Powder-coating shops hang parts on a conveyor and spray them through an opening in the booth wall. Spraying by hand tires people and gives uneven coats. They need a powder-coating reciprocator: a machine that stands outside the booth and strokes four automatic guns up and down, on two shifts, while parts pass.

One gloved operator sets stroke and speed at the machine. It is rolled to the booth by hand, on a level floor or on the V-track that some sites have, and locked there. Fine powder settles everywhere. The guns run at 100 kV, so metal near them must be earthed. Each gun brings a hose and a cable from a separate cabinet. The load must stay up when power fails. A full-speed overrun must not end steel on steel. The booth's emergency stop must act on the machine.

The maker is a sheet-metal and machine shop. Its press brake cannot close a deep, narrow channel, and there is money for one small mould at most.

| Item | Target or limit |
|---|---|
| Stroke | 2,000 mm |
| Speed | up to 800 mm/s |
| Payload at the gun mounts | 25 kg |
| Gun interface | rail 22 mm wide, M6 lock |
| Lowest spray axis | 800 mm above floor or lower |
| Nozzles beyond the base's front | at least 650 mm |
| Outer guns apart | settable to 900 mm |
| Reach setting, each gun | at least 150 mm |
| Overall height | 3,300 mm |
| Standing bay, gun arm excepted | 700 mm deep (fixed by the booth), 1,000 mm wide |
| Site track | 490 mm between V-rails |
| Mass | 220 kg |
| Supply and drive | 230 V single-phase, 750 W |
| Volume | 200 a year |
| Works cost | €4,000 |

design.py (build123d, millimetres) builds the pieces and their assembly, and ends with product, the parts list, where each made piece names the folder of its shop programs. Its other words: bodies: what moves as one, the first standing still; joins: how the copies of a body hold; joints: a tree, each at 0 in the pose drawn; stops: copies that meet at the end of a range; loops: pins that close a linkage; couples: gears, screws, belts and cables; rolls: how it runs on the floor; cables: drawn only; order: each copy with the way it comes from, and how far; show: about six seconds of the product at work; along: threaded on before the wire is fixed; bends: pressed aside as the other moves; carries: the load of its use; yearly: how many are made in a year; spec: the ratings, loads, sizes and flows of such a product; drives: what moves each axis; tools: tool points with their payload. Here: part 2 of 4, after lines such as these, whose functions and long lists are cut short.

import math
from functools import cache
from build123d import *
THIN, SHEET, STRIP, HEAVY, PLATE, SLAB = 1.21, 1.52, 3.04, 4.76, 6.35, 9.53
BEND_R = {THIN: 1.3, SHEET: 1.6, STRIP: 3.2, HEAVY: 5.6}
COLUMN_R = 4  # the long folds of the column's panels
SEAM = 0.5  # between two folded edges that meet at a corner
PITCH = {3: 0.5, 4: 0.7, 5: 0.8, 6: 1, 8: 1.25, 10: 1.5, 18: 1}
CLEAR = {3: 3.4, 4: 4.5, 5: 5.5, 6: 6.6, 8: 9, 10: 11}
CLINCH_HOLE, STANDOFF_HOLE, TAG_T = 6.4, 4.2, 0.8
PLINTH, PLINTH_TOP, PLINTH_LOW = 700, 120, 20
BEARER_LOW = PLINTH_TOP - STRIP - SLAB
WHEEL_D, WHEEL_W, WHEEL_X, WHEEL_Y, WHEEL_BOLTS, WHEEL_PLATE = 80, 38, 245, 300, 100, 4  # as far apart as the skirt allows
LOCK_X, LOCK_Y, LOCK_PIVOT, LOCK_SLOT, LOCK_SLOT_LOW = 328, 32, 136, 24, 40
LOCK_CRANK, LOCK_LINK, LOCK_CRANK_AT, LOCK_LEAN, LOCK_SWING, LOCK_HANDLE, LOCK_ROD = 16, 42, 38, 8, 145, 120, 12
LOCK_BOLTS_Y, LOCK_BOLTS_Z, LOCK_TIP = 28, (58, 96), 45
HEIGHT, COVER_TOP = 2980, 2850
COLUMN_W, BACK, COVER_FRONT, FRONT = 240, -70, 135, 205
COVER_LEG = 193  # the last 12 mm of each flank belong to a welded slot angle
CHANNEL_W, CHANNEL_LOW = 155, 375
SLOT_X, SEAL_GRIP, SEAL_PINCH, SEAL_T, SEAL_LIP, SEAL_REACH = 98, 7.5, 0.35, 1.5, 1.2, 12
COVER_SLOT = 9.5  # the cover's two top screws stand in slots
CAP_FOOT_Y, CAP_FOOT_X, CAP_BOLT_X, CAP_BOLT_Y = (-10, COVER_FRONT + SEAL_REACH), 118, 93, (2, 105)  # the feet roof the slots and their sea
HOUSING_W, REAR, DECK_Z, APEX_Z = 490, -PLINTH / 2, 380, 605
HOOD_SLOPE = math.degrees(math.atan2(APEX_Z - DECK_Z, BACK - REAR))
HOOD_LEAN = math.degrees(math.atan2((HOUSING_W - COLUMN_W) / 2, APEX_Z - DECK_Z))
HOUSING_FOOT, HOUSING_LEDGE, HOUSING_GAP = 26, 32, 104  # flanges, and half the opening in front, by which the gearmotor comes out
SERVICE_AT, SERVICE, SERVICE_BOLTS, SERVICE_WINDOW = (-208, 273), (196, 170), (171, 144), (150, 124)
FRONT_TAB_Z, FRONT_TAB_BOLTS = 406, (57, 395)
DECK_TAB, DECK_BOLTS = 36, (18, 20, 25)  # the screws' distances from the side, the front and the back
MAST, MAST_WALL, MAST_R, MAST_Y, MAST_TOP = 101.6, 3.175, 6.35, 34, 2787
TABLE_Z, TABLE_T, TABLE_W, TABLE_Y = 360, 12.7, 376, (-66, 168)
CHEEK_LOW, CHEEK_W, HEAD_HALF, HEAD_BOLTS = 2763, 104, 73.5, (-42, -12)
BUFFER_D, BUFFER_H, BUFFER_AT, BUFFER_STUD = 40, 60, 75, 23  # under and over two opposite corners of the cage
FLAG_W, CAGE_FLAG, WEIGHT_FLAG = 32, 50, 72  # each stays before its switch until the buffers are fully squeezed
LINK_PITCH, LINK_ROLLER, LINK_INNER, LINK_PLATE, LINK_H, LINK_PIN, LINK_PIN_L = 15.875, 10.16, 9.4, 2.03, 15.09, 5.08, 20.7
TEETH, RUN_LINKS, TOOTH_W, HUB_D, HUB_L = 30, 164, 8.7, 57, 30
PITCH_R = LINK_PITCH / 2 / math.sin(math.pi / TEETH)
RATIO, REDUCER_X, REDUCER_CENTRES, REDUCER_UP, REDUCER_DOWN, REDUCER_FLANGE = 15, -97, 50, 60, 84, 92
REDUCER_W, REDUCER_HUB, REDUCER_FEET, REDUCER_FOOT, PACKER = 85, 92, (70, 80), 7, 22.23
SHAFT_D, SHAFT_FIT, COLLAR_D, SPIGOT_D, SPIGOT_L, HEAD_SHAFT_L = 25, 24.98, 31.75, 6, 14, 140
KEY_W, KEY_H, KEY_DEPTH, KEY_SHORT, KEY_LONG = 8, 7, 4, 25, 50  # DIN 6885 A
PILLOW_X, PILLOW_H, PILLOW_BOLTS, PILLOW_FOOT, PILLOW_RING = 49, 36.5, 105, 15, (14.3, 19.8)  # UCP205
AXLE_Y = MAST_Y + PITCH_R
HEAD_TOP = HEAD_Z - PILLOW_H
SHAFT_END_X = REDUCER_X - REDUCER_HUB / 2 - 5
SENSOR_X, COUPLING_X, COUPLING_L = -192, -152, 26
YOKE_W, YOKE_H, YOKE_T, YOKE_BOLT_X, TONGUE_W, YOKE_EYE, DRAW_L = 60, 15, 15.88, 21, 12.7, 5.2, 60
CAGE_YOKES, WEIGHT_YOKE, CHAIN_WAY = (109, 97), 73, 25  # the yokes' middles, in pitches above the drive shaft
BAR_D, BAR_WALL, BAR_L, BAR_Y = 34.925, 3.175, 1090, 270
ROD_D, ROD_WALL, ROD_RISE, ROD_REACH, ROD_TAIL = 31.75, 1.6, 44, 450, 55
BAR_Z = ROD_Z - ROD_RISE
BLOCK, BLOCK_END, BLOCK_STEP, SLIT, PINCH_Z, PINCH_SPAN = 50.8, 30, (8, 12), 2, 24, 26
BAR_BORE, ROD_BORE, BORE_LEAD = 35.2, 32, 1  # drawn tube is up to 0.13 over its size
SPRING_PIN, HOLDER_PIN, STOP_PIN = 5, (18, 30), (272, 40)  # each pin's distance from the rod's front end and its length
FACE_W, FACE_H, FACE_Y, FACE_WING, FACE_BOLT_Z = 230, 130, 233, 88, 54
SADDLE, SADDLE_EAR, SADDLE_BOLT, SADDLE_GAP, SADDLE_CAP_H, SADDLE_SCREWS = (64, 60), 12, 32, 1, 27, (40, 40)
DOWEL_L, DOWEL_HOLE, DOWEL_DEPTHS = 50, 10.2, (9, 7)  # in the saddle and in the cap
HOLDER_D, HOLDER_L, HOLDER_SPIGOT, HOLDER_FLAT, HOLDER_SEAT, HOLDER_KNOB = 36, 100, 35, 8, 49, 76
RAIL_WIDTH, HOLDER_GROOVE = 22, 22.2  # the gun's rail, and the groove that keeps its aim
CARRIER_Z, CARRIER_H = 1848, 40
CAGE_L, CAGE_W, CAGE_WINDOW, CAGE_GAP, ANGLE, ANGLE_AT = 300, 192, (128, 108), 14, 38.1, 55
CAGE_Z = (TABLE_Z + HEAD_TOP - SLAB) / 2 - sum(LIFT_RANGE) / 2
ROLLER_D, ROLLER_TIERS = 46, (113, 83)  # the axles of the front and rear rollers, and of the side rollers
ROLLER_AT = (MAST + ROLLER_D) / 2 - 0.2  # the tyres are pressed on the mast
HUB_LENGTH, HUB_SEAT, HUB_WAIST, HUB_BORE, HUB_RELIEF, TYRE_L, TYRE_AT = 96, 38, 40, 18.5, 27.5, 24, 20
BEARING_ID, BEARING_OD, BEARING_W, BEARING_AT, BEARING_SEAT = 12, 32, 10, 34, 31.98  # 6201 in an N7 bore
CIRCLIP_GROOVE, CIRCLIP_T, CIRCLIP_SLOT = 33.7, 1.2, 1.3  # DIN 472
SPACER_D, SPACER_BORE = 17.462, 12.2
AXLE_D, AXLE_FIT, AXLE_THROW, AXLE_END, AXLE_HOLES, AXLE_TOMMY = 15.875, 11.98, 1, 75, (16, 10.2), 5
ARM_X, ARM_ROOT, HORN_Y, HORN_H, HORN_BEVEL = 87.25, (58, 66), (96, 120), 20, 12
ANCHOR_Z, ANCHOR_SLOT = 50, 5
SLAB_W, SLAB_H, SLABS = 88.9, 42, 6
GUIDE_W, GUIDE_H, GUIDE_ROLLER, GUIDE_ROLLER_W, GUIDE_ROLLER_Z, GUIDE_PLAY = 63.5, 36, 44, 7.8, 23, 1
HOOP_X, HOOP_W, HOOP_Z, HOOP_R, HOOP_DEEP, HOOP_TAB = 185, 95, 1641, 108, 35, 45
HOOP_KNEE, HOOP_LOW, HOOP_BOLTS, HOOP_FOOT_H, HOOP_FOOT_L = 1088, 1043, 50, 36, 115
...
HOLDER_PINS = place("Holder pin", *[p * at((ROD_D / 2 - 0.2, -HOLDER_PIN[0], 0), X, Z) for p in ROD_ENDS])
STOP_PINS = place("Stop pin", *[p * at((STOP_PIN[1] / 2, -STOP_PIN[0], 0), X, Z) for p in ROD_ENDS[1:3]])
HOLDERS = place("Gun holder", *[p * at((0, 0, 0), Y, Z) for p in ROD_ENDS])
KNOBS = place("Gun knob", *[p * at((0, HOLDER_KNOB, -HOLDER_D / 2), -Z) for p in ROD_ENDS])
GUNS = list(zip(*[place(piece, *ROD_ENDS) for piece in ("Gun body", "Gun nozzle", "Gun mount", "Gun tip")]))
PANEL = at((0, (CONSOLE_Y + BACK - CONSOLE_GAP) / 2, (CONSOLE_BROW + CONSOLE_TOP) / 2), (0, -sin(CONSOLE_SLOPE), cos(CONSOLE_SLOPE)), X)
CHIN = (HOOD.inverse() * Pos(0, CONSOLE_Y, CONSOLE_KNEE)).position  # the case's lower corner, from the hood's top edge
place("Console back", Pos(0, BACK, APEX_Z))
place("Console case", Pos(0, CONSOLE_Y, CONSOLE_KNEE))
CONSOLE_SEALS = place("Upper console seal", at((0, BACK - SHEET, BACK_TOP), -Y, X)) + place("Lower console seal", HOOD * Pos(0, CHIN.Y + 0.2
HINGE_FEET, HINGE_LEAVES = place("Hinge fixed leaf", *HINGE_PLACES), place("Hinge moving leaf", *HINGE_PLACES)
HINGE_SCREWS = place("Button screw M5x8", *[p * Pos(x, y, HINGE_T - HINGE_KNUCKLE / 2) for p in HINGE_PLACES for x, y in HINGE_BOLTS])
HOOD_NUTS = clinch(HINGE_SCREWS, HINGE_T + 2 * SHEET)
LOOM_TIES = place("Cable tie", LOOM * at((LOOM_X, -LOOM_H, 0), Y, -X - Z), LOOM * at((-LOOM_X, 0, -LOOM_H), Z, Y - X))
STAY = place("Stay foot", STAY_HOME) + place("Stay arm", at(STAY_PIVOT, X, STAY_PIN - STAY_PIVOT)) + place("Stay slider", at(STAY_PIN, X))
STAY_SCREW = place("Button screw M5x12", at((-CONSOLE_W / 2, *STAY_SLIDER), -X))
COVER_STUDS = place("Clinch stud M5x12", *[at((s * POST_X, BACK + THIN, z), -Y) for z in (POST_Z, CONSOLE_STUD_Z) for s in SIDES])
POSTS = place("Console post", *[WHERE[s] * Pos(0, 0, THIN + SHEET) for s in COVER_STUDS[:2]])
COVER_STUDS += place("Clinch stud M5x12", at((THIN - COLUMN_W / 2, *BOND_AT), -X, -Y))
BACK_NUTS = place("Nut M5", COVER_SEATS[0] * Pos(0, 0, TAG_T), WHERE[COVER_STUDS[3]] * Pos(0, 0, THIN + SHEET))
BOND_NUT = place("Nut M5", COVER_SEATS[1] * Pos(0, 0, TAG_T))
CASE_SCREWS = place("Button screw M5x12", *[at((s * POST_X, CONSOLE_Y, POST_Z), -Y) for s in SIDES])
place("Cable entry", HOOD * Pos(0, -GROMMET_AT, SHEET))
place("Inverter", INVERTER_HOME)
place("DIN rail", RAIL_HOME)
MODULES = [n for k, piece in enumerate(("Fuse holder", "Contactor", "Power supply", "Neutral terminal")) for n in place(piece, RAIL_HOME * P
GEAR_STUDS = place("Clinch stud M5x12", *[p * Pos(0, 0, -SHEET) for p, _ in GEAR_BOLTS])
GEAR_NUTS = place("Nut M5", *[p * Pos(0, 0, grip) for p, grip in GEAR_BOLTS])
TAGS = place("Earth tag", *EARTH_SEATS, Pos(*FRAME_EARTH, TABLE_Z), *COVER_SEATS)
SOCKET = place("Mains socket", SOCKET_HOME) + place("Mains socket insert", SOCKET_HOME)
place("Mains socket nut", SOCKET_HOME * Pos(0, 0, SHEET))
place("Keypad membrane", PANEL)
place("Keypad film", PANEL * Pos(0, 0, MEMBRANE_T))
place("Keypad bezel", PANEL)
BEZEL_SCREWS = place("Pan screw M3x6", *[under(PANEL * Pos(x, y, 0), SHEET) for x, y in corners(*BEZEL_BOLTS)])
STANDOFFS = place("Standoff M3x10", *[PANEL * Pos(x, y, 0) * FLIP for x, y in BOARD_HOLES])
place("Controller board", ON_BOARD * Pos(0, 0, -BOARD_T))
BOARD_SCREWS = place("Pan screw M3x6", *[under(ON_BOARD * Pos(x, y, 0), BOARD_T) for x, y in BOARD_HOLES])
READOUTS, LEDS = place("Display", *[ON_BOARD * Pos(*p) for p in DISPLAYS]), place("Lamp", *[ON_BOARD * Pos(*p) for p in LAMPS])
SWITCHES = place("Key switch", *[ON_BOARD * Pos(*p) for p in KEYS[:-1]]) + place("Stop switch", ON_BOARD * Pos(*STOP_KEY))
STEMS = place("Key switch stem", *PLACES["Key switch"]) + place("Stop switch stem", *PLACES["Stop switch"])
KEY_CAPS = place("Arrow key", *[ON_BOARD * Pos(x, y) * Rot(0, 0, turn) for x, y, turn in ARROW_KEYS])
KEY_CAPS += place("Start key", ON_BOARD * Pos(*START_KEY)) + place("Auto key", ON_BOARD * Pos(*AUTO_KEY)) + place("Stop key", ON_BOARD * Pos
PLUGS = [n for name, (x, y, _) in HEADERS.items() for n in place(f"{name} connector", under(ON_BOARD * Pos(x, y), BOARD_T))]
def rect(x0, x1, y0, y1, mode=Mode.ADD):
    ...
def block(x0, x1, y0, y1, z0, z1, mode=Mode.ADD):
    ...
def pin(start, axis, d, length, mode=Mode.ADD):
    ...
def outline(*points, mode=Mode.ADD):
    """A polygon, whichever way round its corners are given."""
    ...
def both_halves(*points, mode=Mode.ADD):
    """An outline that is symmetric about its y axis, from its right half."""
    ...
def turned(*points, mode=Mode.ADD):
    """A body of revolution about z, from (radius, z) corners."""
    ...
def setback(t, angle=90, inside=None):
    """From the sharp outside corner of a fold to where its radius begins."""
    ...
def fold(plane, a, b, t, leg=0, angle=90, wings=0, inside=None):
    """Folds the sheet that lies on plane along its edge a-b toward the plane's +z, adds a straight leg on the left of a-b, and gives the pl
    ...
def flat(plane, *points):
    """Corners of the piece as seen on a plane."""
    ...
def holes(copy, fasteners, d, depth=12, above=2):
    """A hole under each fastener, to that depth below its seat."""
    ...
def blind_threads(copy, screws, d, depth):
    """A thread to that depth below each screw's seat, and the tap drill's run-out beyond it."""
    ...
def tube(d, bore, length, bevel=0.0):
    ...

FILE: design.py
@cache
def make_head_plate():
    """Lies on the two cheeks; without it the counterweight lifts out of the mast. Each of its ears takes a buffer."""
    with BuildPart() as plate:
        with BuildSketch() as plan:
            rect(-HEAD_HALF, HEAD_HALF, BACK + THIN, FRONT - THIN)
            with Locations(*[(s * BUFFER_AT, MAST_Y + s * BUFFER_AT) for s in SIDES]):
                Rectangle(BUFFER_D, BUFFER_D)
            fillet(plan.vertices(), 3)
            with Locations((0, AXLE_Y - 1)):
                RectangleRounded(30, 2 * PITCH_R + 24, 4, mode=Mode.SUBTRACT)  # sprocket and chain
        extrude(amount=SLAB)
        holes("Head plate-1", HEAD_SCREWS, CLEAR[6])
        holes("Head plate-1", PILLOW_SCREWS, 10, 30)
        holes("Head plate-1", BUFFER_STUDS[2:], 8)
        blind_threads("Head plate-1", COVER_SCREWS + CHANNEL_SCREWS, 5, THIN + 13)
    return plate.part


@cache
def make_head_cheek():
    """Welded on the mast's end, and narrow enough for the cage to pass. The head plate bears on its top edge, high enough for the sprocket to clear the mast."""
    lap, top = MAST_TOP - CHEEK_LOW, HEAD_TOP - SLAB - CHEEK_LOW
    with BuildPart() as cheek:
        with BuildSketch():
            both_halves((MAST / 2 - MAST_R - 2, 0), (MAST / 2 - MAST_R - 2, lap), (CHEEK_W / 2, lap + 10), (CHEEK_W / 2, top))
            with Locations((PITCH_R - PILLOW_BOLTS / 2, top)):
                Circle(9, mode=Mode.SUBTRACT)  # for the tip of a pillow block's screw
        extrude(amount=SLAB)
        blind_threads(CHEEKS[0], HEAD_SCREWS[:2], 6, SLAB + 13)
    return cheek.part


# ---------------------------------------------------------------- Drive
def keyway(z, length):
    with BuildSketch(Plane(origin=(SHAFT_D / 2 - KEY_DEPTH, 0, z), x_dir=Z, z_dir=X), mode=Mode.PRIVATE) as slot:
        SlotOverall(length, KEY_W)
    extrude(slot.sketch, KEY_H, mode=Mode.SUBTRACT)


def drive_shaft_profile():
    """(radius, z) from the sprocket's end: its seat, the collar, the reducer's seat, and the spigot for the sensor."""
    r, end, hub = SHAFT_FIT / 2, HUB_L - TOOTH_W / 2 + 1, REDUCER_X + REDUCER_HUB / 2
    tip = SHAFT_END_X - SPIGOT_L
    return [(r - 1, end), (r, end - 1), (r, -TOOTH_W / 2), (COLLAR_D / 2, -TOOTH_W / 2), (COLLAR_D / 2, hub), (r, hub), (r, SHAFT_END_X + 1),
            (r - 1, SHAFT_END_X), (SPIGOT_D / 2, SHAFT_END_X), (SPIGOT_D / 2, tip + 0.5), (SPIGOT_D / 2 - 0.5, tip)]


SHAFT_GROOVE_D, SHAFT_GROOVE_Z = 23.9, REDUCER_X - REDUCER_HUB / 2 - CIRCLIP_SLOT  # DIN 471


@cache
def make_drive_shaft():
    profile = drive_shaft_profile()
    with BuildPart() as shaft:
        turned((0, profile[0][1]), *profile, (0, profile[-1][1]))
        with BuildSketch(Plane.XY.offset(SHAFT_GROOVE_Z)):
            Circle(COLLAR_D / 2)
            Circle(SHAFT_GROOVE_D / 2, mode=Mode.SUBTRACT)
        extrude(amount=CIRCLIP_SLOT, mode=Mode.SUBTRACT)
        keyway(HUB_MIDDLE, KEY_SHORT)
        keyway(REDUCER_X, KEY_LONG)
    return shaft.part


def head_shaft_profile():
    """(radius, z) from the sprocket's end; the collar stands between the sprocket and the left bearing."""
    r, end, ring = SHAFT_FIT / 2, HEAD_SHAFT_L / 2, PILLOW_RING[0] - PILLOW_X
    return [(r - 1, end), (r, end - 1), (r, -TOOTH_W / 2), (COLLAR_D / 2, -TOOTH_W / 2), (COLLAR_D / 2, ring), (r, ring), (r, 1 - end), (r - 1, -end)]


@cache
def make_head_shaft():
    with BuildPart() as shaft:
        turned((0, HEAD_SHAFT_L / 2), *head_shaft_profile(), (0, -HEAD_SHAFT_L / 2))
        keyway(HUB_MIDDLE, KEY_SHORT)
    return shaft.part


PACKER_L = REDUCER_FEET[1] + 24


@cache
def make_reducer_packer():
    with BuildPart() as packer:
        Box(PACKER, PACKER_L, PACKER, align=LOW)
        holes(PACKERS[0], REDUCER_SCREWS, CLEAR[8], 40)
    return packer.part


@cache
def make_sensor_bracket():
    upright, half, reach = Plane(origin=(-STRIP, 0, -STRIP), x_dir=Y, z_dir=X), 22, REDUCER_X - REDUCER_FEET[0] / 2 - SENSOR_X
    axis, wide = REDUCER_DOWN + STRIP, REDUCER_FEET[1] / 2 + 13
    with BuildPart() as bracket:
        with BuildSketch(upright):
            rect(-half, half, setback(STRIP), axis)
            with Locations((0, axis)):
                Circle(half)
                Circle(5.25, mode=Mode.SUBTRACT)  # the potentiometer's M10 bush
        extrude(amount=STRIP)
        foot = fold(upright, (half, setback(STRIP)), (-half, setback(STRIP)), STRIP)
        with BuildSketch(foot):
            both_halves((half, 0), (half, 20), (wide, reach - 16), (wide, reach + 10))
        extrude(amount=STRIP)
        holes("Sensor bracket-1", SENSOR_SCREWS, CLEAR[8])
    return bracket.part


# ---------------------------------------------------------------- Carriage
@cache
def make_corner_angle():
    """Drilled in line after welding. Each leg takes the thick end of one axle and the threaded end of another."""
    with BuildPart() as angle:
        with BuildSketch():
            outline((0, 0), (ANGLE, 0), (ANGLE, HEAVY), (HEAVY, HEAVY), (HEAVY, ANGLE), (0, ANGLE))
        extrude(amount=ANGLE_L / 2, both=True)
        for s, d in zip(SIDES, AXLE_HOLES):
            pin((0, ROLLER_AT - ANGLE_AT, s * ROLLER_TIERS[0]), X, d, HEAVY, Mode.SUBTRACT)
            pin((ROLLER_AT - ANGLE_AT, 0, s * ROLLER_TIERS[1]), Y, d, HEAVY, Mode.SUBTRACT)
    return angle.part


@cache
def make_cage_plate():
    """Meets the buffers; the head sprocket's teeth pass through its gap while they give."""
    with BuildPart() as plate:
        with BuildSketch():
            RectangleRounded(CAGE_W, CAGE_W, 10)
            RectangleRounded(*CAGE_WINDOW, 5, mode=Mode.SUBTRACT)
            rect(-CAGE_GAP / 2, CAGE_GAP / 2, 0, CAGE_W, Mode.SUBTRACT)
        extrude(amount=PLATE)
    return plate.part


@cache
def make_cage_flag():
    """Hangs under the cage, for the low overtravel switch to see."""
    with BuildPart() as flag:
        with BuildSketch() as face:
            rect(-FLAG_W / 2, FLAG_W / 2, -CAGE_FLAG, 0)
            fillet(face.vertices().group_by(Axis.Y)[0], 3)
        extrude(amount=HEAVY)
    return flag.part


ARM_TOP = BAR_Z - CAGE_Z + FACE_H / 2
HORN_TIPS, HORN_NOSE = (ARM_TOP + HORN_H, -ARM_ROOT[0] - HORN_H), SLAB / 2 - HORN_H * tan(HORN_BEVEL)


def wedge_section(play=0.0):
    """The arm where it passes the seals, across its thickness and upward: a wedge at each end."""
    both_halves((HORN_NOSE + play, HORN_TIPS[1] - play), (SLAB / 2 + play, -ARM_ROOT[0]), (SLAB / 2 + play, ARM_TOP), (HORN_NOSE + play, HORN_TIPS[0] + play))


@cache
def make_carriage_arm(ground=True):
    """Reaches out through a slot of the column to the face plate. Its two horns are ground to wedges, which part the seals' lips ahead of it."""
    root, tip, (low, high), (start, end) = ANGLE_AT + HEAVY, FACE_Y - HEAVY - MAST_Y, ARM_ROOT, HORN_Y
    with BuildPart() as arm:
        with BuildSketch():
            outline((root, -low), (end, -low), (end + 20, ARM_TOP - FACE_H), (tip, ARM_TOP - FACE_H), (tip, ARM_TOP), (start, ARM_TOP), (start - 8, high), (root, high))
            rect(start, end, *HORN_TIPS)
            with Locations((tip - 48, ARM_TOP - FACE_H / 2)):
                RectangleRounded(44, 76, 12, mode=Mode.SUBTRACT)
        extrude(amount=SLAB)
        if ground:
            with BuildSketch(Plane(origin=(0, 0, SLAB / 2), x_dir=-Z, z_dir=X)):
                wedge_section()
            extrude(amount=tip, mode=Mode.INTERSECT)
        blind_threads(ARMS[0], FACE_SCREWS[:2], 6, HEAVY + 15)
        blind_threads(ARMS[0], FACE_SCREWS[2:], 6, 2 * HEAVY + 15)
    return arm.part


@cache
def make_chain_anchor():
    """Its slots take the legs of the two front angles, and its ends brace the arms."""
    leg, root, arm = ANGLE_AT + ANGLE, ANGLE_AT + HEAVY, ARM_X - SLAB / 2
    with BuildPart() as anchor:
        with BuildSketch():
            both_halves((ANGLE_AT, ANGLE_AT + 3), (ANGLE_AT, leg), (ANGLE_AT + ANCHOR_SLOT, leg), (ANGLE_AT + ANCHOR_SLOT, root), (arm, root), (arm, leg), (arm - 12, leg + 3), (YOKE_W / 2 + 2, DRAW_Y + 13))
            with Locations((0, DRAW_Y + 13)):
                RectangleRounded(CHAIN_WAY, 2 * 13 + CHAIN_WAY, 4, mode=Mode.SUBTRACT)  # the yoke's tongue dips in as the chain is drawn up
        extrude(amount=SLAB)
        holes(ANCHORS[0], DRAW_BOLTS[:2], CLEAR[8])
    return anchor.part


def hub_profile():
    """(radius, z) from one end of a roller hub to its middle."""
    end = HUB_LENGTH / 2
    return [(HUB_SEAT / 2 - 0.5, end), (HUB_SEAT / 2, end - 0.5), (HUB_SEAT / 2, TYRE_AT), (HUB_WAIST / 2, TYRE_AT), (HUB_WAIST / 2, 0)]


def hub_bore():
    """(radius, z) from one end inward: the lead-in, a 6201 bearing's seat, the shoulder for its outer ring, and the bore that holds the long spacer on the axis."""
    r, end = BEARING_SEAT / 2, HUB_LENGTH / 2
    return [(r + 0.5, end), (r, end - 0.5), (r, BEARING_AT), (HUB_RELIEF / 2, BEARING_AT), (HUB_RELIEF / 2, BEARING_AT - 1), (HUB_BORE / 2, BEARING_AT - 1)]


@cache
def make_roller_hub():
    with BuildPart() as hub:
        turned(*hub_profile(), (HUB_BORE / 2, 0), *hub_bore()[::-1])
        pin((0, 0, BEARING_AT + BEARING_W), Z, CIRCLIP_GROOVE, CIRCLIP_SLOT, Mode.SUBTRACT)
        mirror(about=Plane.XY)
    return hub.part


AXLE_SEAT = (2 - ANGLE_AT, BEARING_AT + BEARING_W)


def axle_tip():
    """(radius, z) of the threaded end, from its tip."""
    return [(3.5, -AXLE_END), (5, 1.5 - AXLE_END), (5, AXLE_SEAT[0])]


@cache
def make_roller_axle():
    """The bearings' seat is eccentric: turned by a tommy bar, it sets the roller on the mast. The nut draws bearings and spacers against one angle, and the thick end floats in the other."""
    with BuildPart() as axle:
        turned((0, -AXLE_END), *axle_tip(), (0, AXLE_SEAT[0]))
        pin((AXLE_THROW, 0, AXLE_SEAT[0]), Z, AXLE_FIT, AXLE_SEAT[1] - AXLE_SEAT[0])
        turned((0, AXLE_SEAT[1]), (AXLE_D / 2, AXLE_SEAT[1]), (AXLE_D / 2, AXLE_END - 1), (AXLE_D / 2 - 1, AXLE_END), (0, AXLE_END))
        pin((0, -AXLE_D / 2, AXLE_END - 7), Y, AXLE_TOMMY, AXLE_D, Mode.SUBTRACT)
    return axle.part


TYRE_BORE = HUB_SEAT + 0.1


@cache
def make_roller_tyre():
    return tube(ROLLER_D, TYRE_BORE, TYRE_L)


@cache
def make_long_spacer():
    return tube(SPACER_D, SPACER_BORE, 2 * BEARING_AT)


@cache
def make_short_spacer():
    return tube(SPACER_D, SPACER_BORE, ANGLE_AT - BEARING_AT - BEARING_W)


@cache
def make_chain_yoke():
    """Either tongue stands between the plates of a connecting link, whose pin goes through its eye."""
    with BuildPart() as yoke:
        with BuildSketch() as plan:
            Rectangle(YOKE_W, YOKE_H)
            Rectangle(TONGUE_W, 2 * LINK_PITCH + YOKE_H)
            fillet(plan.vertices(), 0.5)
        extrude(amount=YOKE_T)
        for s in SIDES:
            pin((-TONGUE_W / 2, s * LINK_PITCH, YOKE_T / 2), X, YOKE_EYE, TONGUE_W, Mode.SUBTRACT)
            pin((s * YOKE_BOLT_X, -YOKE_H / 2, YOKE_T / 2), Y, 8, YOKE_H, Mode.SUBTRACT)
    return yoke.part


# ---------------------------------------------------------------- Counterweight
def weight_block(width, height):
    """The lower chain hangs through its middle, so that both chains end at one yoke on top and their tension bypasses the stack."""
    Box(width, width, height, align=LOW)
    pin((0, 0, 0), Z, CHAIN_WAY, height, Mode.SUBTRACT)
    for s in SIDES:
        pin((s * YOKE_BOLT_X, 0, 0), Z, CLEAR[8], height, Mode.SUBTRACT)


@cache
def make_weight_slab():
    """2.4 kg; six balance most of the bare carriage, and the drive bears the guns."""
    with BuildPart() as slab:
        weight_block(SLAB_W, SLAB_H)
    return slab.part


@cache
def make_weight_guide():
    with BuildPart() as guide:
        weight_block(GUIDE_W, GUIDE_H)
        blind_threads(GUIDES[0], GUIDE_PINS[:4], 6, 13)
    return guide.part

@cache
def make_weight_flag():
    """Hangs under the counterweight, for the high overtravel switch to see."""
    heel = setback(STRIP) - GUIDE_W / 2
    with BuildPart() as flag:
        with BuildSketch():
            RectangleRounded(YOKE_W, CHAIN_WAY + 14, 3)
            rect(-FLAG_W / 2, FLAG_W / 2, heel, 0)
            Circle(CHAIN_WAY / 2, mode=Mode.SUBTRACT)
        extrude(amount=STRIP)
        fold(Plane.XY, (FLAG_W / 2, heel), (-FLAG_W / 2, heel), STRIP, WEIGHT_FLAG - setback(STRIP))
        holes("Weight flag-1", TIE_NUTS[2:], CLEAR[8])
    return flag.part


GUIDE_ROLLER_BORE = 8.1


@cache
def make_weight_roller():
    with BuildPart() as roller:
        Cylinder(GUIDE_ROLLER / 2, GUIDE_ROLLER_W, align=LOW)
        chamfer(roller.edges().filter_by(GeomType.CIRCLE), 0.5)
        Cylinder(GUIDE_ROLLER_BORE / 2, GUIDE_ROLLER_W, align=LOW, mode=Mode.SUBTRACT)
    return roller.part


# ---------------------------------------------------------------- Motor housing
WALL_H, HOOD_H = DECK_Z - PLINTH_TOP, APEX_Z - PLINTH_TOP


@cache
def make_hood():
    """The housing's rear wall and the slope above it."""
    wall, angle, half = Plane(origin=(0, REAR, 0), x_dir=-X, z_dir=Y), 90 - HOOD_SLOPE, HOUSING_W / 2
    top = WALL_H - setback(SHEET, angle)
    with BuildPart() as hood:
        with BuildSketch(wall):
            rect(-half, half, 0, top)
        extrude(amount=SHEET)
        slope = fold(wall, (-half, top), (half, top), SHEET, angle=angle)
        with BuildSketch(slope):
            both_halves((half, 0), (COLUMN_W / 2, (APEX_Z - DECK_Z) / sin(HOOD_SLOPE) - setback(SHEET, angle) - 1.5))
        extrude(amount=SHEET)
        holes("Hood-1", HOOD_NUTS, CLINCH_HOLE, 3)
        holes("Hood-1", ["Cable entry-1"], GROMMET_D)
    return hood.part


@cache
def make_housing_wall_right():
    """A flank with its foot, the deck's ledge, the front return with a tab for the deck, and the hood's leaning side."""
    wall, k = Plane(origin=(HOUSING_W / 2, 0, 0), x_dir=-Y, z_dir=-X), setback(SHEET)
    rear, ledge, eave = -REAR - SHEET, WALL_H - k, WALL_H - setback(SHEET, HOOD_LEAN)
    sunk = SHEET / cos(HOOD_SLOPE)
    with BuildPart() as side:
        with BuildSketch(wall):
            outline((k - FRONT, k), (rear, k), (rear, eave - 3), (rear - 2.5, eave), (-BACK, eave), (-BACK, ledge - 1), (-BACK - 2, ledge - 1), (-BACK - 2, ledge), (k - FRONT, ledge))
            with Locations((-SERVICE_AT[0], SERVICE_AT[1] - PLINTH_TOP)):
                RectangleRounded(*SERVICE_WINDOW, 8, mode=Mode.SUBTRACT)
        extrude(amount=SHEET)
        fold(wall, (rear, k), (k - FRONT, k), SHEET, HOUSING_FOOT - k)
        fold(wall, (k - FRONT, ledge), (-BACK - 2, ledge), SHEET, HOUSING_LEDGE - k)
        front, reach = fold(wall, (k - FRONT, k), (k - FRONT, ledge), SHEET), HOUSING_W / 2 - HOUSING_GAP - k
        top = (ledge - k) / 2
        with BuildSketch(front):
            rect(1 - top - k, top + k - 1, 0, reach)
            rect(top - 1, top + k, reach - DECK_TAB - 2, reach - DECK_TAB, Mode.SUBTRACT)  # bend relief
            rect(top, top + k, reach - DECK_TAB, reach, Mode.SUBTRACT)
        extrude(amount=SHEET)
        fold(front, (top, reach), (top, reach - DECK_TAB), SHEET, HOUSING_LEDGE - k)
        lean = fold(wall, (-BACK, eave), (rear - 2.5, eave), SHEET, angle=HOOD_LEAN)
        with BuildSketch(lean):
            run = (rear - 2.5 + BACK) / 2
            outline((-run, 0), (run, 0), flat(lean, (COLUMN_W / 2 + sunk * tan(HOOD_LEAN), BACK, HOOD_H - sunk))[0])
        extrude(amount=SHEET)
        holes(WALLS[0], WALL_NUTS, CLINCH_HOLE, 3)
        holes(WALLS[0], HOUSING_SCREWS, CLEAR[5])
    return side.part


@cache
def make_housing_wall_left():
    with BuildPart() as side:
        mirror(make_housing_wall_right(), Plane.YZ)
    return side.part


@cache
def make_hood_gusset():
    """Closes the hood beside the column."""
    foot, side = HOUSING_W / 2 - SHEET / cos(HOOD_LEAN), COLUMN_W / 2 + SEAM
    with BuildPart() as gusset:
        with BuildSketch():
            outline((side, 0), (foot - 2 * tan(HOOD_LEAN), 0), (foot - 2 * tan(HOOD_LEAN), 2), (side + 2, (foot - side - 2) / tan(HOOD_LEAN)), (side, (foot - side - 2) / tan(HOOD_LEAN)))
        extrude(amount=SHEET)
    return gusset.part


@cache
def make_deck():
    side, inner = COLUMN_W / 2 + 0.5, CHANNEL_W / 2 + 0.5
    with BuildPart() as deck:
        with BuildSketch():
            outline((side, BACK + 0.5), (HOUSING_W / 2, BACK + 0.5), (HOUSING_W / 2, FRONT - SEAM), (inner, FRONT - SEAM), (inner, COVER_FRONT + 0.5), (side, COVER_FRONT + 0.5))
        extrude(amount=SHEET)
        holes(DECKS[0], DECK_SCREWS, CLEAR[5])
    return deck.part


@cache
def make_service_plate():
    with BuildPart() as plate:
        with BuildSketch():
            RectangleRounded(*SERVICE, 8)
        extrude(amount=SHEET)
        holes(SERVICE_PLATES[0], SERVICE_SCREWS[:4], CLEAR[5])
    return plate.part


@cache
def make_front_plate():
    """Its notched tab holds the foot of the front channel."""
    shoulder, top = WALL_H + SHEET, FRONT_TAB_Z - PLINTH_TOP
    with BuildPart() as plate:
        with BuildSketch() as face:
            both_halves((COLUMN_W / 2, 0), (COLUMN_W / 2, shoulder), (CHANNEL_W / 2, shoulder), (CHANNEL_W / 2, top))
            fillet(face.vertices().group_by(Axis.Y)[-1], 8)
            with Locations(*[(s * FRONT_TAB_BOLTS[0], top) for s in SIDES]):
                SlotOverall(2 * (FRONT_TAB_Z - FRONT_TAB_BOLTS[1]) + 16, CLEAR[5], rotation=90, mode=Mode.SUBTRACT)
        extrude(amount=SHEET)
        holes("Front plate-1", FRONT_SCREWS, CLEAR[5])
    return plate.part


# ---------------------------------------------------------------- Column covers
@cache
def make_column_cover():
    """Stands on the mast table and is screwed to the head; its top edges fold in and carry the cap. Lifted over the hood, it comes off backward."""
    back, k = Plane(origin=(0, 0, 0), x_dir=-X, z_dir=Y), setback(THIN, inside=COLUMN_R)
    half, top = COLUMN_W / 2 - k, COVER_TOP - TABLE_Z - k
    with BuildPart() as cover:
        with BuildSketch(back):
            rect(-half, half, 0, top)
            rect(1 - half, half - 1, top, top + k)
        extrude(amount=THIN)
        for s in SIDES:
            flank = fold(back, (s * half, top * (s > 0)), (s * half, top * (s < 0)), THIN, COVER_LEG - k, inside=COLUMN_R)
            ends = [(-s * top / 2, 1.5), (-s * top / 2, COVER_LEG - k)]
            fold(flank, *ends[::s], THIN, (COLUMN_W - CHANNEL_W) / 2 - k - 0.5, inside=COLUMN_R)
        for s in SIDES:
            block(s * (half - 1), s * COLUMN_W, 0, k + 1.5, top - 1, top + k, Mode.SUBTRACT)  # corner relief
        with BuildSketch(back):
            with Locations(*flat(back, *[WHERE[screw].position - WHERE["Column cover-1"].position for screw in COVER_SCREWS])):
                SlotOverall(COVER_SLOT, CLEAR[5], rotation=90)
        extrude(amount=THIN, mode=Mode.SUBTRACT)
        holes("Column cover-1", COVER_NUTS, CLINCH_HOLE, 3)
        holes("Column cover-1", COVER_STUDS, 5, 1)
    return cover.part


@cache
def make_slot_angle():
    """The flank's return, spot welded inside it: the brake can't close so deep a channel in one piece"""
    face, k, half = Plane(origin=(0, 0, 0), x_dir=X, z_dir=-Y), setback(THIN), (SLOT_TOP - TABLE_Z) / 2
    with BuildPart() as angle:
        with BuildSketch(face):
            rect(SLOT_X + THIN - COLUMN_W / 2, -k, -half, half)
        extrude(amount=THIN)
        fold(face, (-k, half), (-k, -half), THIN, 28 - k)
    return angle.part


@cache
def make_front_channel():
    """Covers the chain's front run and its draw bolts."""
    front, k = Plane(origin=(0, 0, 0), x_dir=X, z_dir=-Y), setback(THIN, inside=COLUMN_R)
    half, top, leg = CHANNEL_W / 2 - k, COVER_TOP - CHANNEL_LOW - SEAM, FRONT - COVER_FRONT + THIN - k
    with BuildPart() as channel:
        with BuildSketch(front):
            rect(-half, half, 0, top)
        extrude(amount=THIN)
        for s in SIDES:
            fold(front, (s * half, top * (s > 0)), (s * half, top * (s < 0)), THIN, leg, inside=COLUMN_R)
        holes("Front channel-1", CHANNEL_SCREWS, CLEAR[5])
        holes("Front channel-1", CHANNEL_NUTS, CLINCH_HOLE, 3)
    return channel.part


@cache
def make_top_cap():
    """Screwed on the cover's top edges; it lifts off the head sprocket by itself."""
    top, k = Plane(origin=(0, 0, 0), x_dir=X, z_dir=-Z), setback(THIN)
    x, y, deep = CHANNEL_W / 2 - k, (FRONT - BACK) / 2 - k, HEIGHT - COVER_TOP - k
    middle, foot = (BACK + FRONT) / 2, deep - k
    with BuildPart() as cap:
        with BuildSketch(top):
            Rectangle(2 * x, 2 * y)
        extrude(amount=THIN)
        for s in SIDES:
            fold(top, (-s * x, s * y), (s * x, s * y), THIN, deep, wings=k - 0.5)
            flank = fold(top, (s * x, s * y), (s * x, -s * y), THIN, deep, wings=BEND_R[THIN] - SEAM)
            ends = sorted(s * (edge - middle) for edge in CAP_FOOT_Y)
            with BuildSketch(flank):
                rect(ends[0] - 1.5, ends[1] + 1.5, foot - 1.5, deep)  # bend reliefs
                rect(*ends, foot - 1.5, foot, Mode.SUBTRACT)
            extrude(amount=THIN, mode=Mode.SUBTRACT)
            inside = Plane(flank.location * Pos(0, 0, THIN) * Rot(0, 180, 0))
            fold(inside, (-ends[1], foot), (-ends[0], foot), THIN, CAP_FOOT_X - CHANNEL_W / 2 - BEND_R[THIN])
        holes("Top cap-1", CAP_SCREWS, CLEAR[5])
    return cap.part


# ---------------------------------------------------------------- Hose hoops
def hoop_band(depth, tab):
    """The hoop's side view, from the floor's hollow face outward: over the crown, down the slant, and down the foot."""
    knee, low, sweep, radius = HOOP_KNEE - HOOP_Z, HOOP_LOW - HOOP_Z, 180 + HOOP_SLANT, BEND_R[SHEET] + SHEET
    sides = []
    for d in (0, depth):
        r = HOOP_R + d
        corner = (HOOP_R - d, knee - d * tan(HOOP_SLANT / 2))
        with BuildLine(mode=Mode.PRIVATE) as side:
            crown = CenterArc((0, 0), r, 0, sweep)
            FilletPolyline(crown @ 1, corner, (HOOP_R - d, low), radius=max(radius - d, BEND_R[SHEET]))
            if tab:
                Line((r, 0), (r, -tab))
        sides += side.edges()
    ends = [Edge.make_line((HOOP_R, -tab), (HOOP_R + depth, -tab)), Edge.make_line((HOOP_R, low), (HOOP_R - depth, low))]
    return Face(Wire([*sides, *ends]))


@cache
def make_hoop_floor():
    with BuildPart() as floor:
        extrude(hoop_band(SHEET, HOOP_TAB), HOOP_W / 2 - SHEET, both=True)
        holes(HOOP_FLOORS[0], HOOP_TOP_SCREWS + DRAG_START_SCREWS + HOOP_LOW_SCREWS, CLEAR[5])
    return floor.part


@cache
def make_hoop_cheek():
    with BuildPart() as cheek:
        extrude(hoop_band(HOOP_DEEP, 0), SHEET, dir=Z)
    return cheek.part


@cache
def make_hoop_strap():
    """Keeps the hoses in the hoop."""
    with BuildPart() as strap:
        Box(STRAP_L, HOOP_W - 2 * SHEET, SHEET, align=LOW)
    return strap.part


@cache
def make_hoop_foot():
    flank, k, half = Plane(origin=(0, 0, 0), x_dir=Y, z_dir=X), setback(HEAVY), HOOP_FOOT_H / 2
    with BuildPart() as foot:
        with BuildSketch(flank):
            rect(k, HOOP_FOOT_L, -half, half)
        extrude(amount=HEAVY)
        fold(flank, (k, -half), (k, half), HEAVY, HOOP_X + HOOP_W / 2 - COLUMN_W / 2 - k)
        holes(HOOP_FEET[0], FOOT_SCREWS, CLEAR[5])
        holes(HOOP_FEET[0], HOOP_LOW_SCREWS, 5)
    return foot.part


@cache
def make_hoop_tie():
    """Crosses the column's back and carries both hoops and both cable chains."""
    with BuildPart() as tie:
        with BuildSketch():
            RectangleRounded(2 * HOOP_X + HOOP_W - 4, TIE_H, 2)
        extrude(amount=PLATE)
        holes("Hoop tie-1", TIE_SCREWS, CLEAR[5])
        holes("Hoop tie-1", HOOP_TOP_SCREWS + DRAG_START_SCREWS, 5)
    return tie.part


# ---------------------------------------------------------------- Gun carrier
@cache
def make_face_plate():
    front, k = Plane(origin=(0, 0, 0), x_dir=X, z_dir=-Y), setback(HEAVY)
    x, z = FACE_W / 2 - k, FACE_H / 2
    with BuildPart() as plate:
        with BuildSketch(front):
            Rectangle(2 * x, 2 * z)
        extrude(amount=HEAVY)
        for s in SIDES:
            fold(front, (s * x, s * z), (s * x, -s * z), HEAVY, FACE_WING - k)
        holes("Face plate-1", FACE_SCREWS + SADDLE_BACK_SCREWS, CLEAR[6])
    return plate.part


@cache
def make_chain_carrier():
    with BuildPart() as carrier:
        with BuildSketch():
            RectangleRounded(2 * HOOP_X + DRAG_W, CARRIER_H, 2)
        extrude(amount=HEAVY)
        holes("Chain carrier-1", FACE_SCREWS[2:], CLEAR[6])
        holes("Chain carrier-1", DRAG_END_SCREWS, 5)
    return carrier.part


SADDLE_FILLET, SADDLE_THREADS, PINCH_THREAD = 10, (14, 19), 37


def bar_clamp_half(height, dowel_depth):
    """Half of the centre clamp: a block with two ears, the crossbar's seat, and a hole for the dowel that keeps the guns from turning the bar."""
    with BuildSketch(mode=Mode.PRIVATE) as plan:
        RectangleRounded(*SADDLE, 2)
        with Locations((0, SADDLE_BOLT), (0, -SADDLE_BOLT)):
            Circle(SADDLE_EAR)
        fillet([v for v in plan.vertices() if abs(v.X) < SADDLE_EAR + 1 and abs(v.Y) < SADDLE[1] / 2 + 1], SADDLE_FILLET)
    extrude(plan.sketch, height)
    pin((-SADDLE[0], 0, height + SADDLE_GAP), X, BAR_D, 2 * SADDLE[0], Mode.SUBTRACT)
    pin((0, 0, height + SADDLE_GAP), -Z, DOWEL_HOLE, BAR_D / 2 + dowel_depth, Mode.SUBTRACT)


@cache
def make_bar_saddle():
    with BuildPart() as saddle:
        bar_clamp_half(SADDLE_H, DOWEL_DEPTHS[0])
        blind_threads("Bar saddle-1", SADDLE_BACK_SCREWS, 6, HEAVY + SADDLE_THREADS[0])
        blind_threads("Bar saddle-1", BAR_SCREWS, 8, SADDLE_CAP_H + 2 * SADDLE_GAP + SADDLE_THREADS[1])
    return saddle.part


@cache
def make_bar_cap():
    with BuildPart() as cap:
        bar_clamp_half(SADDLE_CAP_H, DOWEL_DEPTHS[1])
        holes("Bar cap-1", BAR_SCREWS, CLEAR[8], SADDLE_CAP_H + 1)
    return cap.part


@cache
def make_crossbar():
    with BuildPart() as bar:
        add(tube(BAR_D, BAR_D - 2 * BAR_WALL, BAR_L))
        holes("Crossbar-1", ["Dowel 10x50-1"], DOWEL_HOLE, 0, DOWEL_L)
    return bar.part


@cache
def make_cross_clamp():
    """Slit at both ends: two screws pinch the crossbar, two the gun rod."""
    h, top, (deep, high) = BLOCK / 2, ROD_RISE + BLOCK_END, BLOCK_STEP
    with BuildPart() as clamp:
        block(-h, h, -h, h, -BLOCK_END, top)
        block(-h, h, -h, deep - h, -BLOCK_END, high - BLOCK_END, Mode.SUBTRACT)
        block(h - deep, h, -h, h, top - high, top, Mode.SUBTRACT)
        pin((-h, 0, 0), X, BAR_BORE, BLOCK, Mode.SUBTRACT)
        pin((0, -h, ROD_RISE), Y, ROD_BORE, BLOCK, Mode.SUBTRACT)
        chamfer(clamp.edges().filter_by(GeomType.CIRCLE), BORE_LEAD)
        block(-h, h, -SLIT / 2, SLIT / 2, -BLOCK_END, 0, Mode.SUBTRACT)
        block(-SLIT / 2, SLIT / 2, -h, h, ROD_RISE, top, Mode.SUBTRACT)
        holes(BLOCKS[0], PINCH_SCREWS[0], CLEAR[6], h - deep)
        blind_threads(BLOCKS[0], PINCH_SCREWS[0], 6, PINCH_THREAD)
    return clamp.part


ROD_L = ROD_REACH + ROD_TAIL


@cache
def make_gun_rod():
    with BuildPart() as rod:
        add(tube(ROD_D, ROD_D - 2 * ROD_WALL, ROD_L))
        holes(RODS[0], HOLDER_PINS[:1], SPRING_PIN, ROD_D)
    return rod.part


@cache
def make_inner_gun_rod():
    """It stands in line with a hoop and its cable chain: a stop pin keeps its tail out of their way"""
    with BuildPart() as rod:
        add(make_gun_rod())
        holes(RODS[1], STOP_PINS[:1], SPRING_PIN, STOP_PIN[1])
    return rod.part


def holder_profile():
    """(radius, z): the spigot that is bonded and pinned into the rod, and the body."""
    r, spigot = HOLDER_D / 2, ROD_D / 2 - ROD_WALL - 0.15
    return [(spigot - 1, -HOLDER_SPIGOT), (spigot, 1 - HOLDER_SPIGOT), (spigot, 0), (r - 0.5, 0), (r, 0.5), (r, HOLDER_L - 5), (r - 5, HOLDER_L)]


@cache
def make_gun_holder():
    with BuildPart() as holder:
        turned((0, -HOLDER_SPIGOT), *holder_profile(), (0, HOLDER_L))
        with BuildSketch(Plane(origin=(HOLDER_FLAT, 0, HOLDER_L), x_dir=Z, z_dir=X)):
            SlotCenterToCenter(2 * (HOLDER_L - HOLDER_SEAT), HOLDER_GROOVE)
        extrude(amount=HOLDER_D / 2, mode=Mode.SUBTRACT)
        holes(HOLDERS[0], KNOBS[:1], CLEAR[6], HOLDER_D)
        holes(HOLDERS[0], HOLDER_PINS[:1], SPRING_PIN, ROD_D)
    return holder.part


# ---------------------------------------------------------------- Console
@cache
def make_console_back():
    """Lies against the column and on the hood, and carries the switchgear."""
    back, angle = Plane(origin=(0, 0, 0), x_dir=X, z_dir=-Y), 90 - HOOD_SLOPE
    half, low = COLUMN_W / 2, setback(SHEET, angle)
    with BuildPart() as plate:
        with BuildSketch(back):
            rect(-half, half, low, BACK_TOP - APEX_Z)
        extrude(amount=SHEET)
        fold(back, (half, low), (-half, low), SHEET, HINGE_LEAF + HINGE_KNUCKLE / 2 - CHIN.Y - low, angle)
        holes("Console back-1", POSTS + BACK_NUTS + HINGE_SCREWS, CLEAR[6], 5)
        holes("Console back-1", GEAR_STUDS[:-1], 5, 1)
        holes("Console back-1", ["Cable entry-1"], GROMMET_D)
    return plate.part

def console_seal(length):
    """A U of self-adhesive foam on the back plate's rim, for the case's edge; the legs of two meet in the plate's fold."""
    with BuildPart() as seal:
        with BuildSketch():
            rect(-COLUMN_W / 2, COLUMN_W / 2, -length, 0)
            rect(FOAM_W - COLUMN_W / 2, COLUMN_W / 2 - FOAM_W, -length, -FOAM_W, Mode.SUBTRACT)
        extrude(amount=FOAM_T)
    return seal.part


SEAL_MITRE = (SHEET + FOAM_T) * tan(45 - HOOD_SLOPE / 2)


@cache
def make_upper_console_seal():
    return console_seal(BACK_TOP - APEX_Z - SEAL_MITRE)


@cache
def make_lower_console_seal():
    return console_seal(-CHIN.Y - 0.2 - SEAL_MITRE)


def arrow_key(grow=0.0):
    x, y = KEY[0] / 2 + grow, KEY[1] / 2 + grow
    with BuildSketch(mode=Mode.PRIVATE) as shape:
        outline((-x, -y), (x - KEY_POINT, -y), (x, 0), (x - KEY_POINT, y), (-x, y))
        fillet(shape.vertices(), max(1.5 + grow, 1))
    return shape.sketch


def panel_openings():
    """The openings for displays, keys and lamps, as the operator sees them."""
    with BuildSketch(mode=Mode.PRIVATE) as openings:
        with Locations(*DISPLAYS):
            RectangleRounded(DISPLAY[0] + 1, DISPLAY[1] + 1, 0.5)
        with Locations(*[Pos(x, y) * Rot(0, 0, turn) for x, y, turn in ARROW_KEYS]):
            add(arrow_key(KEY_PLAY))
        with Locations(START_KEY, STOP_KEY):
            Circle(ROUND_KEY / 2 + KEY_PLAY)
        with Locations(AUTO_KEY):
            SlotOverall(AUTO_SIZE[0] + 2 * KEY_PLAY, AUTO_SIZE[1] + 2 * KEY_PLAY)
        with Locations(*LAMPS):
            Circle(LAMP_D / 2 + 0.25)
    return openings.sketch


@cache
def make_console_case():
    """One blank: the rear face, with the keypad's slope, the chin and both flanks folded from it; its seams are welded and ground."""
    home = WHERE["Console case-1"].inverse()
    rear, k, chin_angle = Plane(origin=(0, 0, 0), x_dir=-X, z_dir=Y), setback(SHEET), HOOD_SLOPE
    half, low, high = CONSOLE_W / 2 - k, setback(SHEET, chin_angle), CONSOLE_BROW - CONSOLE_KNEE - setback(SHEET, CONSOLE_SLOPE)
    deep, lift = BACK - CONSOLE_GAP - CONSOLE_Y, CONSOLE_GAP
    heel = (home * HOOD * Pos(0, CHIN.Y, lift)).position
    throat = (home * HOOD * Pos(0, (lift * sin(HOOD_SLOPE) - CONSOLE_GAP) / cos(HOOD_SLOPE), lift)).position
    with BuildPart() as case:
        with BuildSketch(rear):
            rect(-half, half, low, high)
        extrude(amount=SHEET)
        wings = BEND_R[SHEET] - SEAM
        fold(rear, (-half, high), (half, high), SHEET, deep / cos(CONSOLE_SLOPE) - setback(SHEET, CONSOLE_SLOPE) - SHEET, 90 - CONSOLE_SLOPE, wings)
        fold(rear, (half, low), (-half, low), SHEET, CHIN.Z - lift - low, chin_angle, wings)
        for s in SIDES:
            flank = fold(rear, *[(s * half, high), (s * half, low)][::s], SHEET)
            with BuildSketch(flank):
                outline(*flat(flank, (0, k, -k / tan(chin_angle)), heel, throat, (0, deep, CONSOLE_TOP - CONSOLE_KNEE), (0, k, CONSOLE_BROW - CONSOLE_KNEE + k * tan(CONSOLE_SLOPE))))
            extrude(amount=SHEET)
        extrude(home * PANEL * panel_openings(), -SHEET, mode=Mode.SUBTRACT)
        holes("Console case-1", CASE_SCREWS + STAY_SCREW, CLEAR[5], 3)
        holes("Console case-1", BEZEL_SCREWS, CLEAR[3], 3)
        holes("Console case-1", STANDOFFS, STANDOFF_HOLE, 1)
        holes("Console case-1", GEAR_STUDS[-1:], 5, 1)
        holes("Console case-1", SOCKET[:1], 20.2, 1)  # WS20 inlet
    return case.part


POST_L = BACK - CONSOLE_Y - 2 * SHEET


@cache
def make_console_post():
    """Holds the back plate to the column, takes a screw that shuts the case, and sets the squeeze of its seal"""
    with BuildPart() as post:
        with BuildSketch():
            RegularPolygon(POST_AF / 2, 6, major_radius=False)
        extrude(amount=POST_L)
        for end in (Pos(0, 0, 0), Pos(0, 0, POST_L) * FLIP):
            with Locations(end):
                Cylinder(5 / 2, 13, align=LOW, mode=Mode.SUBTRACT)
                Cylinder((5 - PITCH[5]) / 2, 13 + 2 * PITCH[5], align=LOW, mode=Mode.SUBTRACT)
    return post.part


def keypad_sheet(t):
    with BuildSketch(mode=Mode.PRIVATE) as shape:
        RectangleRounded(BEZEL_WINDOW[0] - 0.6, BEZEL_WINDOW[1] - 0.6, 3.5)
    extrude(shape.sketch, t)


@cache
def make_keypad_film():
    """The fascia, stuck on the membrane: it frames displays and lamps, and the keys lie sunk in it."""
    with BuildPart() as film:
        keypad_sheet(FILM_T)
        extrude(panel_openings(), FILM_T, mode=Mode.SUBTRACT)
    return film.part


@cache
def make_keypad_membrane():
    """Clear and without an opening, it seals the panel."""
    with BuildPart() as membrane:
        keypad_sheet(MEMBRANE_T)
    return membrane.part


BEZEL_CORNER, BEZEL_ROUND, BEZEL_THREAD = 3.5, 4, 5.5


@cache
def make_keypad_bezel():
    with BuildPart() as bezel:
        with BuildSketch():
            RectangleRounded(*BEZEL, BEZEL_R)
            RectangleRounded(*BEZEL_WINDOW, BEZEL_CORNER, mode=Mode.SUBTRACT)
        extrude(amount=BEZEL_H)
        chamfer(bezel.faces().sort_by(Axis.Z)[-1].inner_wires()[0].edges(), BEZEL_BEVEL)
        fillet(bezel.faces().sort_by(Axis.Z)[-1].outer_wire().edges(), BEZEL_ROUND)
        blind_threads("Keypad bezel-1", BEZEL_SCREWS, 3, SHEET + BEZEL_THREAD)
    return bezel.part


KEY_LOW, KEY_WALL, KEY_DRAFT, KEY_SOCKET = SWITCH_H - 2, 1.2, 1, SWITCH_HEAD - 0.04


def key_cap(shape, draft=0):
    """Pressed on the square head of its switch, and shut in by the membrane."""
    with BuildPart() as cap:
        extrude(Pos(0, 0, KEY_LOW) * shape, KEY_TOP - KEY_LOW, taper=draft)
        chamfer(cap.faces().sort_by(Axis.Z)[-1].edges(), 0.5)
        with Locations((0, 0, SWITCH_H)):
            Box(KEY_SOCKET, KEY_SOCKET, SWITCH_H - KEY_LOW, align=HIGH, mode=Mode.SUBTRACT)
    return cap.part


@cache
def make_arrow_key():
    """Moulded, and cored out round its boss."""
    with BuildPart() as cap:
        add(key_cap(arrow_key(), KEY_DRAFT))
        with BuildSketch(Plane.XY.offset(KEY_LOW)):
            add(arrow_key(-KEY_WALL))
            RectangleRounded(KEY_SOCKET + 2 * KEY_WALL, KEY_SOCKET + 2 * KEY_WALL, KEY_WALL, mode=Mode.SUBTRACT)
        extrude(amount=KEY_TOP - KEY_WALL - KEY_LOW, taper=KEY_DRAFT, mode=Mode.SUBTRACT)
        fillet(cap.faces().filter_by(Plane.XY).sort_by(Axis.Z)[-2].edges(), 0.5)
    return cap.part


@cache
def make_round_key():
    with BuildSketch() as shape:
        Circle(ROUND_KEY / 2)
    return key_cap(shape.sketch)


@cache
def make_auto_key():
    with BuildSketch() as shape:
        SlotOverall(*AUTO_SIZE)
    return key_cap(shape.sketch)


@cache
def make_controller_board():
    """Reads the keys and the potentiometer, lights the displays and commands the inverter"""
    with BuildPart() as board:
        with BuildSketch():
            Rectangle(*BOARD)
            with Locations(*BOARD_HOLES):
                Circle(1.6, mode=Mode.SUBTRACT)
        extrude(amount=BOARD_T)
    return board.part


# ---------------------------------------------------------------- Bought: fasteners
KEY_AF = {3: 2, 4: 2.5, 5: 3, 6: 4, 8: 5, 10: 6}
CAP_HEAD = {6: (10, 6), 8: (13, 8), 10: (16, 10)}
DOME_HEAD = {3: (5.6, 2.4), 5: (9.5, 2.75), 6: (10.5, 3.3), 8: (14, 4.4)}
HEXAGON = {5: (8, 4.7, 3.5), 6: (10, 5.2, 4), 8: (13, 6.8, 5.3)}  # across flats, nut's height, head's height


def hexagon(af, z, height, mode=Mode.ADD):
    with BuildSketch(Plane.XY.offset(z), mode=Mode.PRIVATE) as shape:
        RegularPolygon(af / 2, 6, major_radius=False)
    extrude(shape.sketch, height, mode=mode)


@cache
def make_cap_screw(d, length):
    with BuildPart() as screw:
        Cylinder(d / 2, length, align=HIGH)
        Cylinder(CAP_HEAD[d][0] / 2, CAP_HEAD[d][1], align=LOW)
        hexagon(KEY_AF[d] + 1, d, -d / 2, Mode.SUBTRACT)
    return screw.part


@cache
def make_dome_screw(d, length):
    r, h = DOME_HEAD[d][0] / 2, DOME_HEAD[d][1]
    with BuildPart() as screw:
        turned((0, -length), (d / 2, -length), (d / 2, 0), (r, 0), (r, 0.15 * h), (0.9 * r, 0.4 * h), (0.4 * r, h), (0, h))
        hexagon(KEY_AF[d] * 0.95, h, -0.6 * h, Mode.SUBTRACT)
    return screw.part


@cache
def make_set_screw(d, length):
    with BuildPart() as screw:
        Cylinder(d / 2, length, align=HIGH)
        hexagon(d / 2, 0, -2, Mode.SUBTRACT)
    return screw.part


@cache
def make_bolt(d, length):
    with BuildPart() as bolt:
        Cylinder(d / 2, length, align=HIGH)
        hexagon(HEXAGON[d][0], 0, HEXAGON[d][2])
    return bolt.part


@cache
def make_nut(d, af, height, collar=0):
    with BuildPart() as nut:
        hexagon(af, 0, height)
        if collar:
            Cylinder(0.45 * af, height + collar, align=LOW)
        pin((0, 0, 0), Z, d, height + collar, Mode.SUBTRACT)
    return nut.part


@cache
def make_ring(d, bore, length):
    return tube(d, bore, length)


@cache
def make_rod(d, low, high):
    with BuildPart() as rod:
        pin((0, 0, low), Z, d, high - low)
    return rod.part


@cache
def make_clinch_nut():
    with BuildPart() as nut:
        turned((2.5, -0.9), (CLINCH_HOLE / 2, -0.9), (CLINCH_HOLE / 2, 0), (4.35, 0), (4.35, 2), (2.5, 2))
    return nut.part


@cache
def make_shoulder_screw():
    with BuildPart() as screw:
        turned((0, -11), (3, -11), (3, 0), (4, 0), (4, 8), (6.5, 8), (6.5, 13.5), (0, 13.5))
        hexagon(4, 13.5, -3.3, Mode.SUBTRACT)
    return screw.part


@cache
def make_spring_pin(length):
    with BuildPart() as roll:
        Cylinder(SPRING_PIN / 2, length, align=HIGH)
        chamfer(roll.edges().filter_by(GeomType.CIRCLE), 0.5)
        Cylinder(SPRING_PIN / 2 - 1, length, align=HIGH, mode=Mode.SUBTRACT)
        block(-0.3, 0.3, 0, SPRING_PIN, -length, 0, Mode.SUBTRACT)
    return roll.part


@cache
def make_key(length):
    with BuildPart() as key:
        with BuildSketch(Plane(origin=(0, 0, 0), x_dir=Z, z_dir=X)):
            SlotOverall(length, KEY_W)
        extrude(amount=KEY_H)
    return key.part


@cache
def make_circlip(groove, width, lug, gap):
    """A negative width lies inside its groove: a bore circlip."""
    r, eye = groove / 2, groove / 2 + lug / 2
    with BuildPart() as ring:
        with BuildSketch():
            Circle(max(r, r + width))
            Circle(min(r, r + width), mode=Mode.SUBTRACT)
            with PolarLocations(eye, 2, -90 - gap / 2, 2 * gap):
                Circle(abs(lug) / 2 - 0.1)
                Circle(1, mode=Mode.SUBTRACT)
            outline((0, 0), (groove * sin(gap / 4), -groove), (-groove * sin(gap / 4), -groove), mode=Mode.SUBTRACT)
        extrude(amount=CIRCLIP_T)
    return ring.part


# ---------------------------------------------------------------- Bought: wheels and locating clamps
WHEEL_AXLE, WHEEL_GROOVE = 15, 12


@cache
def make_track_wheel():
    r, half = WHEEL_D / 2, WHEEL_W / 2
    with BuildPart() as wheel:
        with BuildSketch():
            both_halves((half, WHEEL_AXLE / 2 + 0.05), (half, 16), (half - 3, 18), (half - 3, r - 10), (half, r - 8), (half, r), (WHEEL_GROOVE + 1, r), (1, r - WHEEL_GROOVE))
        revolve(axis=Axis.X)
    return wheel.part


@cache
def make_track_wheel_bracket():
    top, gap = BEARER_LOW - WHEEL_D / 2, WHEEL_W / 2 + 0.3
    with BuildPart() as bracket:
        with BuildSketch(Plane.YZ):
            rect(-32, 32, -30, top)
            fillet(vertices().group_by(Axis.Y)[0], 14)
        extrude(amount=gap + WHEEL_PLATE, both=True)
        block(-gap, gap, -32, 32, -30, top, Mode.SUBTRACT)
        block(-WHEEL_BOLTS / 2 - 14, WHEEL_BOLTS / 2 + 14, -32, 32, top - WHEEL_PLATE, top)
        pin((-gap - WHEEL_PLATE - 3, 0, 0), X, WHEEL_AXLE, 2 * (gap + WHEEL_PLATE + 3))
        holes(WHEEL_FORKS[0], WHEEL_SCREWS[:2], CLEAR[8])
    return bracket.part


LOCK_FACE, LOCK_BACK, LOCK_BOSS, LOCK_GAPS = PLINTH / 2 - STRIP - LOCK_X, 8, 7.5, (3.1, 6.1, 6.3, 10.3)
LOCK_FLANGE = (LOCK_BOLTS_Z[0] - LOCK_PIVOT - 12, LOCK_BOLTS_Z[1] - LOCK_PIVOT + 10)


@cache
def make_clamp_body():
    """Its back wall stops the lever upright, and again just past dead centre."""
    low, inner, outer = LOCK_FLANGE[0], *LOCK_GAPS[2:]
    with BuildPart() as body:
        with BuildSketch(Plane.XZ):
            rect(-LOCK_BACK - 4, 9, low, 14)
            fillet(vertices().group_by(Axis.Y)[-1].sort_by(Axis.X)[-1], 8)
        extrude(amount=outer, both=True)
        block(-LOCK_BACK, 9, -inner, inner, low + 23, 14, Mode.SUBTRACT)
        with Locations(Rot(0, LOCK_LEAN, 0)):
            block(-LOCK_BOSS - 4, -LOCK_BOSS, -inner, inner, 8, 12)
        block(0, LOCK_FACE, -outer - 4, outer + 4, low, low + 18)
        for s in SIDES:
            block(LOCK_FACE - 5, LOCK_FACE, s * (LOCK_SLOT / 2 + 0.5), s * (LOCK_BOLTS_Y + 8), *LOCK_FLANGE)
        pin((0, 0, low), Z, LOCK_ROD + 0.1, 23, Mode.SUBTRACT)
        pin((0, -outer, 0), Y, 6, 2 * outer, Mode.SUBTRACT)
        holes(LOCK_BODIES[0], LOCK_SCREWS[:4], 5)
    return body.part


@cache
def make_clamp_lever():
    crank = (LOCK_CRANK * sin(LOCK_CRANK_AT - LOCK_LEAN), LOCK_CRANK * cos(LOCK_CRANK_AT - LOCK_LEAN))
    with BuildPart() as lever:
        with BuildSketch(Plane.XZ):
            Circle(LOCK_BOSS)
            outline((-LOCK_BOSS, 0), (LOCK_BOSS, 0), (crank[0] + 4, crank[1]), (5, 40), (5, 100), (-5, 100), (-5, 40), (-LOCK_BOSS, 26))
            with Locations(crank):
                Circle(LOCK_BACK + LOCK_CRANK * sin(LOCK_CRANK_AT + LOCK_SWING))
        extrude(amount=LOCK_GAPS[1], both=True)
        for s in SIDES:
            pin((0, s * LOCK_GAPS[1], 0), s * Y, 6, LOCK_GAPS[3] - LOCK_GAPS[1] + 1)
            block(-10, 10, s * LOCK_GAPS[0], s * 10, 40, 100, Mode.SUBTRACT)
        block(-20, 20, -LOCK_GAPS[0], LOCK_GAPS[0], -10, 26, Mode.SUBTRACT)
        pin((crank[0], -LOCK_GAPS[1] - 0.1, crank[1]), Y, 5, 2 * LOCK_GAPS[1] + 0.2)
    return lever.part


@cache
def make_clamp_grip():
    with BuildPart() as grip:
        turned((0, 52), (8, 52), (9.5, 66), (11, 95), (11, LOCK_HANDLE), (0, LOCK_HANDLE))
        fillet(grip.edges().group_by(Axis.Z)[-1], 8)
        block(-5, 5, -LOCK_GAPS[0], LOCK_GAPS[0], 52, 100, Mode.SUBTRACT)
    return grip.part


@cache
def make_clamp_link():
    with BuildPart() as link:
        with BuildSketch(Plane.XZ):
            with Locations((0, -LOCK_LINK / 2)):
                SlotCenterToCenter(LOCK_LINK, 10, rotation=90)
            with Locations((0, 0), (0, -LOCK_LINK)):
                Circle(2.55, mode=Mode.SUBTRACT)
        extrude(amount=LOCK_GAPS[0] - 0.1, both=True)
    return link.part


PLUNGER_END, PLUNGER_THREAD = LOCK_TIP - LOCK_PIVOT - LOCK_EYE, 35


@cache
def make_locating_rod():
    """The clamp's plunger, tapped for its foot."""
    r = LOCK_ROD / 2
    with BuildPart() as rod:
        pin((0, 0, PLUNGER_END), Z, LOCK_ROD, 6 - PLUNGER_END)
        pin((0, 0, PLUNGER_END), Z, 8, PLUNGER_THREAD, Mode.SUBTRACT)
        block(-r, r, -LOCK_GAPS[0], LOCK_GAPS[0], -7, 6, Mode.SUBTRACT)
        pin((0, -5, 0), Y, 5, 10)
    return rod.part
